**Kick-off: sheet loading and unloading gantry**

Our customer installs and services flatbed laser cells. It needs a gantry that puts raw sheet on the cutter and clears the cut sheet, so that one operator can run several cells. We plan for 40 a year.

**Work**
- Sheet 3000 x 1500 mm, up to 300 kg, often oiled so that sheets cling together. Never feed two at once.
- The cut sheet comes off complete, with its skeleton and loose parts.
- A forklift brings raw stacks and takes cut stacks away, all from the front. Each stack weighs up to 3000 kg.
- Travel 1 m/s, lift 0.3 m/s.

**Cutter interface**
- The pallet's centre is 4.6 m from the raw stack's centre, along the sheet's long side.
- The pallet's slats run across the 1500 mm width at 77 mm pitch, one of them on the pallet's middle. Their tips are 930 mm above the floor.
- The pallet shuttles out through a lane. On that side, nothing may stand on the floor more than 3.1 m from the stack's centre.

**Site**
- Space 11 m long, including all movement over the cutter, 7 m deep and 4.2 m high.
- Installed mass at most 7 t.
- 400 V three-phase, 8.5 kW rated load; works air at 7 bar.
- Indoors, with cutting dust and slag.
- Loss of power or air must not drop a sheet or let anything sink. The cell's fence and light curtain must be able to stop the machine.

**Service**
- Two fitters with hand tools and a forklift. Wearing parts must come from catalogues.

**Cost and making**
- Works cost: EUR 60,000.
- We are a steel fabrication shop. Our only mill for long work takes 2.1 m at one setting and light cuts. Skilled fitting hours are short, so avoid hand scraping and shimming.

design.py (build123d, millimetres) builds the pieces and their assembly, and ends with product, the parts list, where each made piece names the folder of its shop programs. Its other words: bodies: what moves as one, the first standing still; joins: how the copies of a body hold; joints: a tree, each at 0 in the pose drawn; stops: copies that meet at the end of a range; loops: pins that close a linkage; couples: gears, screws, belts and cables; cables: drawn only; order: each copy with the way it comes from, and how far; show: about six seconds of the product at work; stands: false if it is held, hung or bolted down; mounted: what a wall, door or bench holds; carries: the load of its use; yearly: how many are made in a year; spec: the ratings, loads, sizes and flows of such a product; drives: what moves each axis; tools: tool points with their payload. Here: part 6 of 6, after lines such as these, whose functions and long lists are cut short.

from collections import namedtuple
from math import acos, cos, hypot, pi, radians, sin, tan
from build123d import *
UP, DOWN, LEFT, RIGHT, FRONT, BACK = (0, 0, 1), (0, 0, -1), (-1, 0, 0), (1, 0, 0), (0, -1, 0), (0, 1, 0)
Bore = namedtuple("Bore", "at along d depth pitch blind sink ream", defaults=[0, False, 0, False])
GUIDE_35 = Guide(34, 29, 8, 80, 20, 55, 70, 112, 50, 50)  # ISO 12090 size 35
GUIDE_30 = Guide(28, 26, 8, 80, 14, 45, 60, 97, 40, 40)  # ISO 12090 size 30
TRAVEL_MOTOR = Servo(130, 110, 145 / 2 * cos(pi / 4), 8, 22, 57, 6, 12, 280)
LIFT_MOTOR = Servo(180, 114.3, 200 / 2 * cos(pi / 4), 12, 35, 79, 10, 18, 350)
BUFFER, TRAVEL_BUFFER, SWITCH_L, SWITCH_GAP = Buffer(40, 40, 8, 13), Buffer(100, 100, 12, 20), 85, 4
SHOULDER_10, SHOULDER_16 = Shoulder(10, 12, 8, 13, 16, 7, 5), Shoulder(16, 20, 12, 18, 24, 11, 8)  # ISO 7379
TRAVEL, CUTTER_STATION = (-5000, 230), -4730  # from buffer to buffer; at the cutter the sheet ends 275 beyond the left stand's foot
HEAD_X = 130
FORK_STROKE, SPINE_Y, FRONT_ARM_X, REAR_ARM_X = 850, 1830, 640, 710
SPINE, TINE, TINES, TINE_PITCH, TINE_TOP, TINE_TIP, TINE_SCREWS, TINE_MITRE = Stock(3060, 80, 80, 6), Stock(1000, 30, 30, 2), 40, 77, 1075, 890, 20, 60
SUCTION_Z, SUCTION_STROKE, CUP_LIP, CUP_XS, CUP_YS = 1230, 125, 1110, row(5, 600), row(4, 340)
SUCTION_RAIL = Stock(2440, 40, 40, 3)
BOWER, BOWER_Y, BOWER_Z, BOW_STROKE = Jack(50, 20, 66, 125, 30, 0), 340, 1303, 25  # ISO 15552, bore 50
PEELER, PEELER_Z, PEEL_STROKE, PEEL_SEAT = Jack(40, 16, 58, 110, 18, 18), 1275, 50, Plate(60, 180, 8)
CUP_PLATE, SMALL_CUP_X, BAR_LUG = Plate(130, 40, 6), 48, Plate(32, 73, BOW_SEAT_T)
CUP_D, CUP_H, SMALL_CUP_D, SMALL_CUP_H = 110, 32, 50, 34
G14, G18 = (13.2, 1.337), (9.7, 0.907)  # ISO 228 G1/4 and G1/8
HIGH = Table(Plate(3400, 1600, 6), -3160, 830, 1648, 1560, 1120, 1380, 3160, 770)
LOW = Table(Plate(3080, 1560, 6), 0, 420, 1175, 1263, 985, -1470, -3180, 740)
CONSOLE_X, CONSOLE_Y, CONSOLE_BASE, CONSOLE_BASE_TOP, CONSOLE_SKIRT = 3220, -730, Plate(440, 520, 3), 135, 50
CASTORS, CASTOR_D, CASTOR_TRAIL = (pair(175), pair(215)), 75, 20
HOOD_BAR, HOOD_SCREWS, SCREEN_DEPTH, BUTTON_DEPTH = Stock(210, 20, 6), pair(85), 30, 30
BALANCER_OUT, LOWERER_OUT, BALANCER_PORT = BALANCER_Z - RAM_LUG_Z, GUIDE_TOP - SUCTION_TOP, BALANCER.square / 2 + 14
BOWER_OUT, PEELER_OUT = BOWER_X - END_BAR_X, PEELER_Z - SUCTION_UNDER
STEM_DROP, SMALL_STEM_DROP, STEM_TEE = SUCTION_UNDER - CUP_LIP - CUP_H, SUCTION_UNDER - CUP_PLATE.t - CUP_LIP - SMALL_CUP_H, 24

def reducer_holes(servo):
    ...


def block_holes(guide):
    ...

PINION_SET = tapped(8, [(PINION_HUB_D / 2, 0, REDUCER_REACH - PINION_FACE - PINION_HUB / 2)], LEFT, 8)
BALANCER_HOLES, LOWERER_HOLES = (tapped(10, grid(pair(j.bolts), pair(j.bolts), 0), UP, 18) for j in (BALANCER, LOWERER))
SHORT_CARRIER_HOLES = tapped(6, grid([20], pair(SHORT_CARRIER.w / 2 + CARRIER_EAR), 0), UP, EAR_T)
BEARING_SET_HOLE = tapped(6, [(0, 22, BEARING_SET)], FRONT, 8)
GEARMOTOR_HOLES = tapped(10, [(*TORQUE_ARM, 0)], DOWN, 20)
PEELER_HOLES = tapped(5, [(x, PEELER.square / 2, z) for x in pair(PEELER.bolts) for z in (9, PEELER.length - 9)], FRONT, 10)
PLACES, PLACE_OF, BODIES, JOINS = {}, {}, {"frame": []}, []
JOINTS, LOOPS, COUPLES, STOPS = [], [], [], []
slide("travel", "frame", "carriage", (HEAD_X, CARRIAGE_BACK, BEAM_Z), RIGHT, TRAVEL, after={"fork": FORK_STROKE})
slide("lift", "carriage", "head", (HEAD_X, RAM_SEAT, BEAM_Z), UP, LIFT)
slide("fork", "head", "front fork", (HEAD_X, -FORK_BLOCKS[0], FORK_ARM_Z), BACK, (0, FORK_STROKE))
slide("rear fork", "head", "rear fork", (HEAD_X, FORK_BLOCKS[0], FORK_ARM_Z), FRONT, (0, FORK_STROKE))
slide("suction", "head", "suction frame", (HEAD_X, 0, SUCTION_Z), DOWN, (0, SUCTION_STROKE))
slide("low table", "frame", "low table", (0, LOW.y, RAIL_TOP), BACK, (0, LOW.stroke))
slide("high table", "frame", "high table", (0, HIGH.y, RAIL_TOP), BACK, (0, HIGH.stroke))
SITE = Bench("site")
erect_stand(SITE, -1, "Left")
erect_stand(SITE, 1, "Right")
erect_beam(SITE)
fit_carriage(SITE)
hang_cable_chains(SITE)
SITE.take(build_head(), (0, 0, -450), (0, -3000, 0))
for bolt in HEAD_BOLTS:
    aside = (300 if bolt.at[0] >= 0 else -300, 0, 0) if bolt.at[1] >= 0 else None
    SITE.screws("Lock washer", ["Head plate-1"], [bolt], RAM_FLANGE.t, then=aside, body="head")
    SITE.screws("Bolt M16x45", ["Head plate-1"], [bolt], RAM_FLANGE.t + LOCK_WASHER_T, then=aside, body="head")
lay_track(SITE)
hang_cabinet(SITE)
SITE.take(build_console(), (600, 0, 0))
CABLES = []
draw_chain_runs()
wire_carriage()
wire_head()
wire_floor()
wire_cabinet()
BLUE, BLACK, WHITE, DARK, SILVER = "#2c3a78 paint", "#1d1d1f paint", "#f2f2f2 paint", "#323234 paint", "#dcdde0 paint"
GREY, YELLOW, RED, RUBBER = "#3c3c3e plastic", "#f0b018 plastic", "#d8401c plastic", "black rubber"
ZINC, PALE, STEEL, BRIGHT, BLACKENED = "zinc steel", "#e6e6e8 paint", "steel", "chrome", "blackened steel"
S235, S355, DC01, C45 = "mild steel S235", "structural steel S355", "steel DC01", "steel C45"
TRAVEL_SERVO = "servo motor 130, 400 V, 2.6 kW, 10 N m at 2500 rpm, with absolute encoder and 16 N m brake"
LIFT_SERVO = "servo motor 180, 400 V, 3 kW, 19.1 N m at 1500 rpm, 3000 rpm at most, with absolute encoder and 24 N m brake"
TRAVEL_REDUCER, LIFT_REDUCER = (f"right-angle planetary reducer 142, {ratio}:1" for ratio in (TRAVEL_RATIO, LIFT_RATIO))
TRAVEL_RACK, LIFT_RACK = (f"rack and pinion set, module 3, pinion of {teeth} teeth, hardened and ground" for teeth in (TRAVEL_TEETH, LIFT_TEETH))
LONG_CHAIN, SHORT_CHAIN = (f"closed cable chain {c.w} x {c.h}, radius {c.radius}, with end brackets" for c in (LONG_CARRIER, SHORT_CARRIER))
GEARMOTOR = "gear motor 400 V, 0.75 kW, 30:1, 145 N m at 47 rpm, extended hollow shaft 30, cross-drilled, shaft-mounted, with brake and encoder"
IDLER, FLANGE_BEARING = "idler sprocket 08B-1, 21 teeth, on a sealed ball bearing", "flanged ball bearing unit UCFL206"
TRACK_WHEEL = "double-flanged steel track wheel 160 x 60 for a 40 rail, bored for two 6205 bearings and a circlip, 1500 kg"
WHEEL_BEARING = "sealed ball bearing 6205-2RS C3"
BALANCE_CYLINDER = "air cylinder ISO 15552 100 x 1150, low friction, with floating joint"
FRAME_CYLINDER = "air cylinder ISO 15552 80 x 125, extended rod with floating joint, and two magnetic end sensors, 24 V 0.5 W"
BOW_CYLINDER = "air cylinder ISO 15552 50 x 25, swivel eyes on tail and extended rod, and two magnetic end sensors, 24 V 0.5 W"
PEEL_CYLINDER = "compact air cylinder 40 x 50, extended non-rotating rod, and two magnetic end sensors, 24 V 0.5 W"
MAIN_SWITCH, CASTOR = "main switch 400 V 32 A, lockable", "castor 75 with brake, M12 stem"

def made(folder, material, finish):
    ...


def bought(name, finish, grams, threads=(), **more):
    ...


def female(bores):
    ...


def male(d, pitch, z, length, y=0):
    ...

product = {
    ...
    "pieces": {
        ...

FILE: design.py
        "Hanger": made("hanger", S235, BLUE),
        "Stripper": made("stripper", S235, BLUE),
        "Comb block": made("comb_block", S235, ZINC),
        "Comb rib": made("comb_rib", S235, BLUE),
        "Valve floor": made("valve_floor", S235, BLUE),
        "Head bearing stand": made("head_bearing_stand", S235, BLUE),
        "Head motor stand": made("head_motor_stand", S235, BLUE),
        "Head idler stand": made("head_idler_stand", S235, BLUE),
        "Fork stop": made("fork_stop", S235, BLUE),
        "Fork stop rib": made("fork_stop_rib", S235, BLUE),
        "Fork lug": made("fork_lug", S235, BLUE),
        "Fork bridge": made("fork_bridge", S235, BLUE),
        "Bridge riser": made("bridge_riser", S235, BLUE),
        "Fork arm": made("fork_arm", S235, BLUE),
        "Fork rail pad": made("fork_rail_pad", S235, BLUE),
        "Fork arm cap": made("fork_arm_cap", S235, BLUE),
        "Fork post": made("fork_post", S235, BLUE),
        "Post web": made("post_web", S235, BLUE),
        "Gusset": made("gusset", S235, BLUE),
        "Spine": made("spine", S235, BLUE),
        "Spine cap": made("spine_cap", S235, BLUE),
        "Ram back": made("ram_back", S355, BLUE),
        "Tine": made("tine", S355, PALE),
        "Tine plug": made("tine_plug", S235, ZINC),
        "Fork shaft": made("fork_shaft", C45, STEEL),
        "Low shaft": made("low_shaft", C45, STEEL),
        "High shaft": made("high_shaft", C45, STEEL),
        "Suction rail": made("suction_rail", S235, BLUE),
        "Suction rung": made("suction_rung", S235, BLUE),
        "Suction tie": made("suction_tie", S235, BLUE),
        "Stem sleeve": made("stem_sleeve", S235, BLUE),
        "Rod sleeve": made("rod_sleeve", S235, BLUE),
        "Bow seat": made("bow_seat", S235, BLUE),
        "Probe plate": made("probe_plate", S235, BLUE),
        "End bar": made("end_bar", S235, BLUE),
        "Bar lug": made("bar_lug", S235, BLUE),
        "Bar arm": made("bar_arm", S235, BLUE),
        "Cup plate": made("cup_plate", S235, BLUE),
        "Peel seat": made("peel_seat", S235, BLUE),
        "Sleeper": made("sleeper", S235, BLACK),
        "Drive bed": made("drive_bed", S235, BLACK),
        "Bed tie": made("bed_tie", S235, BLACK),
        "Track bearing stand": made("track_bearing_stand", S235, BLACK),
        "Track motor stand": made("track_motor_stand", S235, BLACK),
        "Track idler stand": made("track_idler_stand", S235, BLACK),
        "Switch tab": made("switch_tab", S235, BLACK),
        "Rail stop": made("stop_block", S235, BLACK),
        "Outer rail": made("outer_rail", S355, ZINC),
        "Inner rail": made("inner_rail", S355, ZINC),
        "Rail cleat": made("rail_cleat", S355, ZINC),
        "High leg": made("high_leg", S355, BLUE),
        "Low leg": made("low_leg", S355, BLUE),
        "High bearer": made("high_bearer", S355, BLUE),
        "Pin sleeve": made("pin_sleeve", S235, BLUE),
        "Low bearer": made("low_bearer", S355, BLUE),
        "High joist": made("high_joist", S355, BLUE),
        "Low joist": made("low_joist", S355, BLUE),
        "High edge tube": made("high_edge_tube", S355, BLUE),
        "Low edge tube": made("low_edge_tube", S355, BLUE),
        "Low end tube": made("low_end_tube", S355, BLUE),
        "Outrigger": made("outrigger", S355, BLUE),
        "High deck": made("high_deck", S235, BLUE),
        "Low deck": made("low_deck", S235, BLUE),
        "Back stop": made("back_stop", S235, BLUE),
        "Table lug": made("table_lug", S235, BLUE),
        "Stack pin": made("stack_pin", C45, BLUE),
        "Side panel": made("side_panel", DC01, BLUE),
        "Sweeper": made("sweeper", S235, ZINC),
        "Wheel spacer": made("wheel_spacer", S235, ZINC),
        "Wheel": bought(TRACK_WHEEL, ZINC, 9000),
        "Axle": made("axle", C45, ZINC),
        "Sheet pin": made("sheet_pin", C45, ZINC),
        "Cabinet shell": made("cabinet_shell", DC01, BLUE),
        "Cabinet roof": made("cabinet_roof", DC01, BLUE),
        "Cabinet floor": made("cabinet_floor", DC01, BLUE),
        "Cabinet lintel": made("cabinet_lintel", DC01, BLUE),
        "Cabinet cover": made("cabinet_cover", DC01, BLUE),
        "Console base": made("console_base", DC01, BLUE),
        "Console ballast": made("console_ballast", S235, BLACK),
        "Hood": made("hood", DC01, BLUE),
        "Hood cheek": made("hood_cheek", DC01, BLUE),
        "Hood back": made("hood_back", DC01, BLUE),
        "Rating plate": made("rating_plate", DC01, BLACK),
        "Hood bar": made("hood_bar", S235, BLUE),
        "Gear panel": made("gear_panel", S235, BLUE),
        "Console bar": made("console_bar", S235, WHITE),
        "Console leg": made("console_leg", S235, WHITE),
        "Console floor": made("console_floor", S235, WHITE),
        "Screw M5x16": {"bought": "ISO4762 M5x16"},
        "Screw M5x20": {"bought": "ISO4762 M5x20"},
        "Screw M6x16": {"bought": "ISO4762 M6x16"},
        "Screw M6x20": {"bought": "ISO4762 M6x20"},
        "Screw M8x20": {"bought": "ISO4762 M8x20"},
        "Screw M8x25": {"bought": "ISO4762 M8x25"},
        "Screw M8x30": {"bought": "ISO4762 M8x30"},
        "Screw M8x35": {"bought": "ISO4762 M8x35"},
        "Screw M10x16": {"bought": "ISO4762 M10x16"},
        "Screw M10x25": {"bought": "ISO4762 M10x25"},
        "Screw M10x30": {"bought": "ISO4762 M10x30"},
        "Screw M10x35": {"bought": "ISO4762 M10x35"},
        "Screw M10x90": {"bought": "ISO4762 M10x90"},
        "Screw M12x35": {"bought": "ISO4762 M12x35"},
        "Screw M14x25": {"bought": "ISO4762 M14x25"},
        "Button screw M4x8": {"bought": "ISO7380 M4x8"},
        "Button screw M4x12": {"bought": "ISO7380 M4x12"},
        "Button screw M5x8": {"bought": "ISO7380 M5x8"},
        "Button screw M5x10": {"bought": "ISO7380 M5x10"},
        "Button screw M6x12": {"bought": "ISO7380 M6x12"},
        "Button screw M6x40": {"bought": "ISO7380 M6x40"},
        "Set screw M6x8": {"bought": "ISO4026 M6x8"},
        "Set screw M8x8": {"bought": "ISO4026 M8x8"},
        "Bolt M16x40": {"bought": "ISO4017 M16x40"},
        "Bolt M16x45": {"bought": "ISO4017 M16x45"},
        "Bolt M16x90": {"bought": "ISO4017 M16x90"},
        "Bolt M16x140": {"bought": "ISO4017 M16x140"},
        "Jack screw": {"bought": "ISO4017 M20x60"},
        "Idler jack screw": {"bought": "ISO4017 M6x50"},
        "Rod nut": {"bought": "ISO4032 M20x1.5"},
        "Nut M16": {"bought": "ISO4032 M16"},
        "Nut M8": {"bought": "ISO4032 M8"},
        "Thin nut M16": {"bought": "ISO4035 M16x1.5"},
        "Thin nut M12": {"bought": "ISO4035 M12"},
        "Switch nut": {"bought": "ISO4035 M12x1"},
        "Nut M5": {"bought": "ISO4032 M5"},
        "Nut M6": {"bought": "ISO4032 M6"},
        "Clinch nut": {"bought": "CLINCH M4"},
        "Clinch nut M6": {"bought": "CLINCH M6"},
        "Earth stud": {"bought": "STUD M6x16"},
        "Panel stud": {"bought": "STUD M6x16"},
        "Rack dowel": {"bought": "ISO2338 8x45"},
        "Clamp pin": {"bought": "ISO2338 4x35"},
        "Shoulder screw 10": bought("shoulder screw ISO 7379 10 x 12, M8", BLACKENED, 23, male(8, 1.25, 0, -SHOULDER_10.reach)),
        "Shoulder screw 16": bought("shoulder screw ISO 7379 16 x 20, M12", BLACKENED, 83, male(12, 1.75, 0, -SHOULDER_16.reach)),
        "Wheel bearing outer": bought(WHEEL_BEARING, STEEL, 90),
        "Wheel bearing inner": bought(WHEEL_BEARING, STEEL, 40),
        "Way grommet": bought("rubber cable grommet 50", RUBBER, 5),
        "Cover grommet": bought("rubber cable grommet 40", RUBBER, 3),
        "Small grommet": bought("rubber cable grommet 20", RUBBER, 1),
        "Arm sleeve": bought("rubber sleeve grommet 50, cut to length", RUBBER, 80),
        "Console sleeve": bought("rubber sleeve grommet 20, cut to length", RUBBER, 8),
        "Duct grommet": bought("rubber grommet strip for 2 mm sheet", RUBBER, 7),
        "Floor grommet": bought("rubber grommet strip for 8 mm plate", RUBBER, 14),
        "Dowel": bought("spring pin ISO 8752 12 x 40", BLACKENED, 23),
        "Cross pin": bought("spring pin ISO 8752 8 x 45", BLACKENED, 11),
        "Lock washer": bought("wedge lock washer pair M16", ZINC, 7),
        "Idler washer": bought("heavy washer DIN 7349 17", ZINC, 48),
        "Comb washer": bought("shim ring DIN 988 10 x 16 x 1", ZINC, 1),
        "Pivot bush": bought("flanged plain bush 10 x 12 x 9, steel lined with PTFE", STEEL, 3.5),
        "Torque bush": bought("bonded rubber bush 10 x 25 x 20 in steel sleeves", BLACKENED, 32),
        "Ring terminal": bought("earth ring terminal M6, toothed", ZINC, 3, material="copper"),
        "Shelf grommet": bought("rubber grommet strip for 6 mm plate", RUBBER, 5),
        "Circlip": bought("circlip DIN 472 52 x 2", BLACKENED, 8, material="spring steel", flexible=True),
        "Key": bought("parallel key DIN 6885 12 x 8 x 45", STEEL, 34),
        "Stand anchor": bought("wedge anchor M20 with nut and washer", ZINC, 225),
        "Track anchor": bought("wedge anchor M12 with nut and washer", ZINC, 47),
        "Travel rail": bought("profile rail, size 35, 3760 long, one end ground for a butt joint", BRIGHT, 23700),
        "Short travel rail": bought("profile rail, size 35, 2640 long, one end ground for a butt joint", BRIGHT, 16600),
        "Travel block": bought("linear ball guide block, size 35, with wipers", STEEL, 1450, female(block_holes(GUIDE_35))),
        "Lift rail": bought("profile rail, size 30, 1680 long", BRIGHT, 7500),
        "Lift block": bought("linear ball guide block, size 30, with wipers", STEEL, 880, female(block_holes(GUIDE_30))),
        "Fork rail": bought("profile rail, size 25, 1420 long", BRIGHT, 4560),
        "Fork block": bought("linear ball guide block, size 25, flanged, with wipers", STEEL, 590),
        "Travel rack": bought(TRAVEL_RACK, BRIGHT, 5600),
        "Lift rack": bought(LIFT_RACK, BRIGHT, 6450),
        "Travel pinion": bought(TRAVEL_RACK, STEEL, 1450, female(PINION_SET)),
        "Travel reducer": bought(TRAVEL_REDUCER, DARK, 19000, female(reducer_holes(TRAVEL_MOTOR))),
        "Travel reducer output": bought(TRAVEL_REDUCER, STEEL, 3000),
        "Travel reducer input": bought(TRAVEL_REDUCER, STEEL, 1100),
        "Travel servo": bought(TRAVEL_SERVO, DARK, 12000),
        "Travel servo rotor": bought(TRAVEL_SERVO, STEEL, 3000),
        "Lift pinion": bought(LIFT_RACK, STEEL, 900, female(PINION_SET)),
        "Lift reducer": bought(LIFT_REDUCER, DARK, 22000, female(reducer_holes(LIFT_MOTOR))),
        "Lift reducer output": bought(LIFT_REDUCER, STEEL, 3000),
        "Lift reducer input": bought(LIFT_REDUCER, STEEL, 2000),
        "Lift servo": bought(LIFT_SERVO, DARK, 19000),
        "Lift servo rotor": bought(LIFT_SERVO, STEEL, 8000),
        "Gearmotor": bought(GEARMOTOR, DARK, 22000, female(GEARMOTOR_HOLES)),
        "Gearmotor output": bought(GEARMOTOR, BLACKENED, 2200),
        "Sprocket": bought("sprocket 08B-1, 21 hardened teeth, bore 30, cross-drilled", BLACKENED, 420),
        "Idler": bought(IDLER, BLACKENED, 260),
        "Idler hub": bought(IDLER, STEEL, 210),
        "Fork chain": bought("roller chain 08B-1, 248 links", BLACKENED, 2200),
        "Low chain": bought("roller chain 08B-1, 696 links", BLACKENED, 6200),
        "High chain": bought("roller chain 08B-1, nickel-plated, 718 links", STEEL, 6500),
        "Flange bearing": bought(FLANGE_BEARING, DARK, 700),
        "Bearing insert": bought(FLANGE_BEARING, STEEL, 230, female(BEARING_SET_HOLE)),
        "Balance cylinder": bought(BALANCE_CYLINDER, SILVER, 13500, female(BALANCER_HOLES)),
        "Balance rod": bought(BALANCE_CYLINDER, BRIGHT, 6500, male(20, 1.5, -BALANCER_OUT, -42)),
        "Frame cylinder": bought(FRAME_CYLINDER, SILVER, 2700, female(LOWERER_HOLES)),
        "Frame rod": bought(FRAME_CYLINDER, BRIGHT, 2100, male(20, 1.5, -LOWERER_OUT, -62)),
        "Bow cylinder": bought(BOW_CYLINDER, SILVER, 1100),
        "Bow rod": bought(BOW_CYLINDER, BRIGHT, 600),
        "Peel cylinder": bought(PEEL_CYLINDER, SILVER, 520, female(PEELER_HOLES)),
        "Peel rod": bought(PEEL_CYLINDER, BRIGHT, 200, male(12, 1.75, -PEELER_OUT, -16)),
        "Cup stem": bought("level compensator M16 x 1.5, G1/4, with flow restrictor and hose tee", ZINC, 210, male(16, 1.5, 0, SUCTION_RAIL.h + 14) + male(*G14, -STEM_DROP, -8)),
        "Small cup stem": bought("level compensator M12, G1/8, with flow restrictor and hose tee", BLACKENED, 90, male(12, 1.75, 0, CUP_PLATE.t + 14) + male(*G18, -SMALL_STEM_DROP, -8)),
        "Suction cup": bought("flat suction cup 110, NBR on an aluminium boss, G1/4", RUBBER, 130, female([Bore((0, 0, CUP_H), DOWN, G14[0], 10, G14[1])])),
        "Small cup": bought("bellows suction cup 50, NBR on an aluminium boss, G1/8", RUBBER, 35, female([Bore((0, 0, SMALL_CUP_H), DOWN, G18[0], 10, G18[1])])),
        "Double sheet probe": bought("double sheet probe with its own evaluation, in a sprung holder M30 x 1.5, 24 V 6 W", DARK, 1100, male(30, 1.5, 0, 45)),
        "Buffer": bought("polyurethane buffer 40 x 40 with M8 stud", RUBBER, 75, male(8, 1.25, 0, -BUFFER.reach)),
        "Travel buffer": bought("cellular polyurethane buffer 100 x 100 with M12 stud, 800 J", RUBBER, 600, male(12, 1.75, 0, -TRAVEL_BUFFER.reach)),
        "Proximity switch": bought("inductive proximity sensor M12 x 1, range 8 mm, 24 V 0.3 W", BRIGHT, 45, male(12, 1, 0, SWITCH_L)),
        "Long chain bend": bought(LONG_CHAIN, GREY, 3900),
        "Long chain bracket": bought(LONG_CHAIN, GREY, 300),
        "Short chain bend": bought(SHORT_CHAIN, GREY, 900),
        "Short chain bracket": bought(SHORT_CHAIN, GREY, 90, female(SHORT_CARRIER_HOLES)),
        "Air receiver": bought("air receiver 28 l, 10 bar, with gauge, safety valve and drain", DARK, 17000),
        "Air unit": bought("air service unit G3/4: shut-off valve, filter, regulator and pressure sensor, 24 V 1 W", SILVER, 1900),
        "Balance regulator": bought("air regulator G1/2 with non-return valve, hand vent and pressure sensor, 24 V 1 W", SILVER, 650),
        "Air tee": bought("air distributor block G3/4", SILVER, 120),
        "Valve island": bought("valve island, three 5/3 valves with open centres, piloted check valves and throttles, two regulator plates, 24 V 4 W", SILVER, 1200),
        "Dump valve": bought("two-channel safety exhaust valve G1/2, normally closed, with soft start and a branch ahead of it, 24 V 4 W", SILVER, 700),
        "Remote IO": bought("fieldbus module, 24 inputs and 16 outputs, 24 V 3 W", GREY, 350),
        "Ejector": bought("vacuum ejector with normally open valve, non-return valve, blow-off valve, filter and vacuum switch, 24 V 3 W", GREY, 480),
        "Servo drive": bought("servo drive 400 V, 12 A, 30 A peak, with safe torque off and brake output", GREY, 3200),
        "Braking resistor": bought("braking resistor 40 ohm with thermal cut-out", SILVER, 900),
        "Inverter": bought("inverter 400 V, 2.5 A, 4.5 A peak, with safe torque off and brake output", GREY, 1300),
        "PLC": bought("PLC with fieldbus master, 24 V 10 W", GREY, 600),
        "Safety relay": bought("two-channel safety relay with delayed outputs, 24 V 3 W", YELLOW, 350),
        "Power supply": bought("power supply 400 V to 24 V 10 A, fused and current-limited", SILVER, 1100),
        "Breaker": bought("circuit breaker, three poles, 400 V 25 A", WHITE, 380),
        "Servo breaker": bought("circuit breaker, three poles, 400 V 16 A", WHITE, 380),
        "Branch breaker": bought("circuit breaker, three poles, 400 V 6 A", WHITE, 380),
        "Contactor": bought("contactor 400 V 25 A, coil 24 V 5 W", GREY, 530),
        "Terminal strip": bought("terminal strip on DIN rail, with earth bar", GREY, 700),
        "Filter fan": bought("filter fan 150, 24 V 6 W", GREY, 750),
        "Outlet filter": bought("outlet filter 150", GREY, 200),
        "Isolator": bought(MAIN_SWITCH, YELLOW, 280),
        "Isolator knob": bought(MAIN_SWITCH, RED, 40),
        "Cable entry": bought("cable entry frame with seven clamping grommets", GREY, 140),
        "Eye bolt": bought("eye bolt DIN 580 M8", ZINC, 60, male(8, 1.25, 0, -13)),
        "Door hinge": bought("screw-on enclosure corner hinge, 60 long, die-cast zinc, painted", BLUE, 330),
        "Door lock": bought("captive door screw M6 with a grip, for an 8 mm square key", BLACKENED, 55, male(6, 1, 0, -16)),
        "Door gasket": bought("self-adhesive EPDM sponge strip 10 x 8", RUBBER, 150),
        "Castor": bought(CASTOR, BLACKENED, 330, male(12, 1.75, CONSOLE_BASE_TOP - CONSOLE_BASE.t - CASTOR_D / 2, 12, CASTOR_TRAIL)),
        "Castor wheel": bought(CASTOR, GREY, 140),
        "Touch screen": bought("touch panel, 12 inch, 24 V 12 W", GREY, 1700),
        "Stop button": bought("emergency stop button 22 mm, two break contacts, 24 V", RED, 70, male(22, 1, 0, -BUTTON_DEPTH)),
        "Push button": bought("push button 22 mm, 24 V", SILVER, 40, male(22, 1, 0, -BUTTON_DEPTH)),
        "Button nut": bought("ring nut M22 x 1", GREY, 4, female([Bore((0, 0, 0), UP, 22, 7, 1)])),
    },
    "bodies": BODIES,
    "joins": JOINS,  # MIG welds, stitched on sheet; the spring pins are sold 0.5 larger than their holes and are drawn as fitted
    "joints": JOINTS,  # "after" is the controller's interlock: open forks may travel over the tables and the cutter, but not past the left stand
    "loops": LOOPS,
    "couples": COUPLES,
    "stops": STOPS,
    "drives": [
        {"joint": "travel", "by": ["Travel servo-1", "Travel servo rotor-1"], "rated": 2100, "peak": 5250, "speed": 1000, "brake": True},  # 10 N m x 10 x 0.95 on a radius of 45
        {"joint": "lift", "by": ["Lift servo-1", "Lift servo rotor-1"], "rated": 14900, "peak": 18600, "speed": 300, "brake": True},  # 19.1 N m x 30 x 0.94 on a radius of 36; the peak is limited for the rack; the balancers take 6500 to 10000 N more
        {"joint": "fork", "by": ["Gearmotor-1", "Gearmotor output-1"], "rated": 3200, "peak": 5000, "speed": 200, "brake": True},  # 145 N m x 0.95 on a radius of 42.6
        {"joint": "low table", "by": ["Gearmotor-2", "Gearmotor output-2"], "rated": 3200, "peak": 5000, "speed": 200, "brake": True},
        {"joint": "high table", "by": ["Gearmotor-3", "Gearmotor output-3"], "rated": 3200, "peak": 5000, "speed": 200, "brake": True},
        {"joint": "suction", "by": ["Frame cylinder-1", "Frame rod-1"], "rated": 8700, "peak": 10800, "speed": 100},  # four cylinders pulling at 6 bar
        {"joint": "bow", "by": ["Bow cylinder-1", "Bow rod-1"], "rated": 530, "peak": 660, "speed": 100},  # two cylinders at 2 bar: 104 N m on the end bar, whose cups hold 184 N m
        {"joint": "peel", "by": ["Peel cylinder-1", "Peel rod-1"], "rated": 125, "peak": 158, "speed": 100},  # at 1.5 bar; its two cups hold 236 N, so on a stiff sheet it stalls, as the bow does
    ],
    "tools": [{"on": "Suction rung-3", "at": [HEAD_X, 0, CUP_LIP], "payload_kg": 300}],
    # 400 V three-phase, 15 A: mains cable 5 x 4 mm2 > terminal strip > isolator > 25 A breaker > two contactors in series > a breaker for each drive,
    # in 4 mm2 so far: 16 A and 2.5 mm2 for each servo drive, 6 A and 1.5 mm2 for each inverter.
    # Earth: terminal strip > screw through the cabinet's back into the column, and stud on the door; carriage, head and track by their motors' earth cores.
    # 24 V, 10 A: power supply, fed ahead of the contactors through its own 6 A breaker > PLC, safety relay, fan, console, brakes, and the head's remote IO.
    # Travel servo, 5 A and 13 A peak, and its 24 V 1 A brake: Servo drive-1, by a 4 x 2.5 + 2 x 1 mm2 cable and an encoder cable through the long cable chain.
    # Lift servo, 11 A and 14 A peak, and its 24 V 1 A brake: Servo drive-2, by the same two kinds of cable. Each servo drive brakes into a resistor of its own.
    # Gear motors, 2 A and 3.2 A peak: Inverter-1 (forks, through both cable chains), -2 (low table) and -3 (high table); one hybrid cable each for power, brake and encoder.
    # Travel and lift switches, each table's reference switch, and the sensors of works and balance pressure: PLC inputs.
    # Fork switches, both end sensors of all seven head cylinders, double sheet probe, valves and ejectors: remote IO, on one bus and 24 V cable.
    # The forks close only when all four frame cylinders report "up", and the frame goes down only when the forks report "open".
    # Stop button: two channels to the safety relay. It drops the dump valve at once, by a lead of its own; the valve island loses its air, and its piloted
    # check valves stop the cylinders where they are. The drives brake, and 0.5 s later it drops both contactors and the drives' torque; the brakes close, and the ejectors stay on.
    # The fence and light curtain belong to the cutting cell; they join the stop channels at the terminal strip.
    # Air, 7 bar from the works: air unit, 6 bar > dump valve > valve island > both ends of each cylinder: frame 6 bar, bow 2 bar, peel 1.5 bar.
    # Ahead of the dump valve > Ejector-1 > both inner rows of cups, Ejector-2 > both outer rows, Ejector-3 > the small cups. Either of the first two holds 5700 N
    # about the sheet's middle, and keeps it by its non-return valve and its reservoir if the air fails; the blow-off valves let the sheet go.
    # Air unit > balance regulator, 4.4 bar > non-return valve > receiver with its safety valve > hose of 16 bore > tee > rod side of both balance cylinders.
    # That air only moves to and fro, and rises to 6.8 bar with the ram down. Without it the lift's brake holds 20 kN, against 13 kN of head and sheet.
    "cables": CABLES,
    # Screws and nuts that ride on an axis, or hold a rail, rack, stop or drive, go in with medium threadlocker.
    "order": SITE.steps,  # each weldment is drilled and painted before anything is screwed or pressed onto it, which the steps leave out
    "show": [
        {"move": {"travel": -HEAD_X, "suction": SUCTION_STROKE, "lift": LOW.top + 2 + SUCTION_STROKE - CUP_LIP}, "seconds": 1},
        {"move": {"peel": PEEL_STROKE, "bow": BOW_STROKE}, "seconds": 0.3},
        {"move": {"suction": 0, "lift": 100, "peel": 0, "bow": 0}, "seconds": 0.9},
        {"move": {"fork": FORK_STROKE}, "seconds": 0.7},
        {"move": {"travel": CUTTER_STATION, "low table": LOW.stroke, "high table": HIGH.stroke}, "seconds": 1.6},
        {"move": {"fork": 0, "lift": -50}, "seconds": 0.6},
        {"move": {"suction": SUCTION_STROKE}, "seconds": 0.2},
        {"move": {"suction": 0, "lift": -150}, "seconds": 0.3},
        {"move": {"fork": FORK_STROKE}, "seconds": 0.6},
        {"move": {"lift": 100}, "seconds": 0.3},
        {"move": {"travel": -HEAD_X}, "seconds": 1.3},
        {"move": {"fork": 0, "lift": -150}, "seconds": 0.7},
    ],
    "carries": [{"on": ["Low deck-1"], "newtons": 30000}, {"on": ["High deck-1"], "newtons": 30000},
                {"on": [f"Tine-{k + 1}" for k in range(2 * TINES)], "newtons": 3000}],
    "stands": False,
    "mounted": [copy for copy in PLACE_OF if copy.rpartition("-")[0] in ("Foot plate", "Sleeper", "Drive bed", "Stand anchor", "Track anchor")],
    "spec": {"grams": 5800000, "volts": 400, "watts": 8500},
}
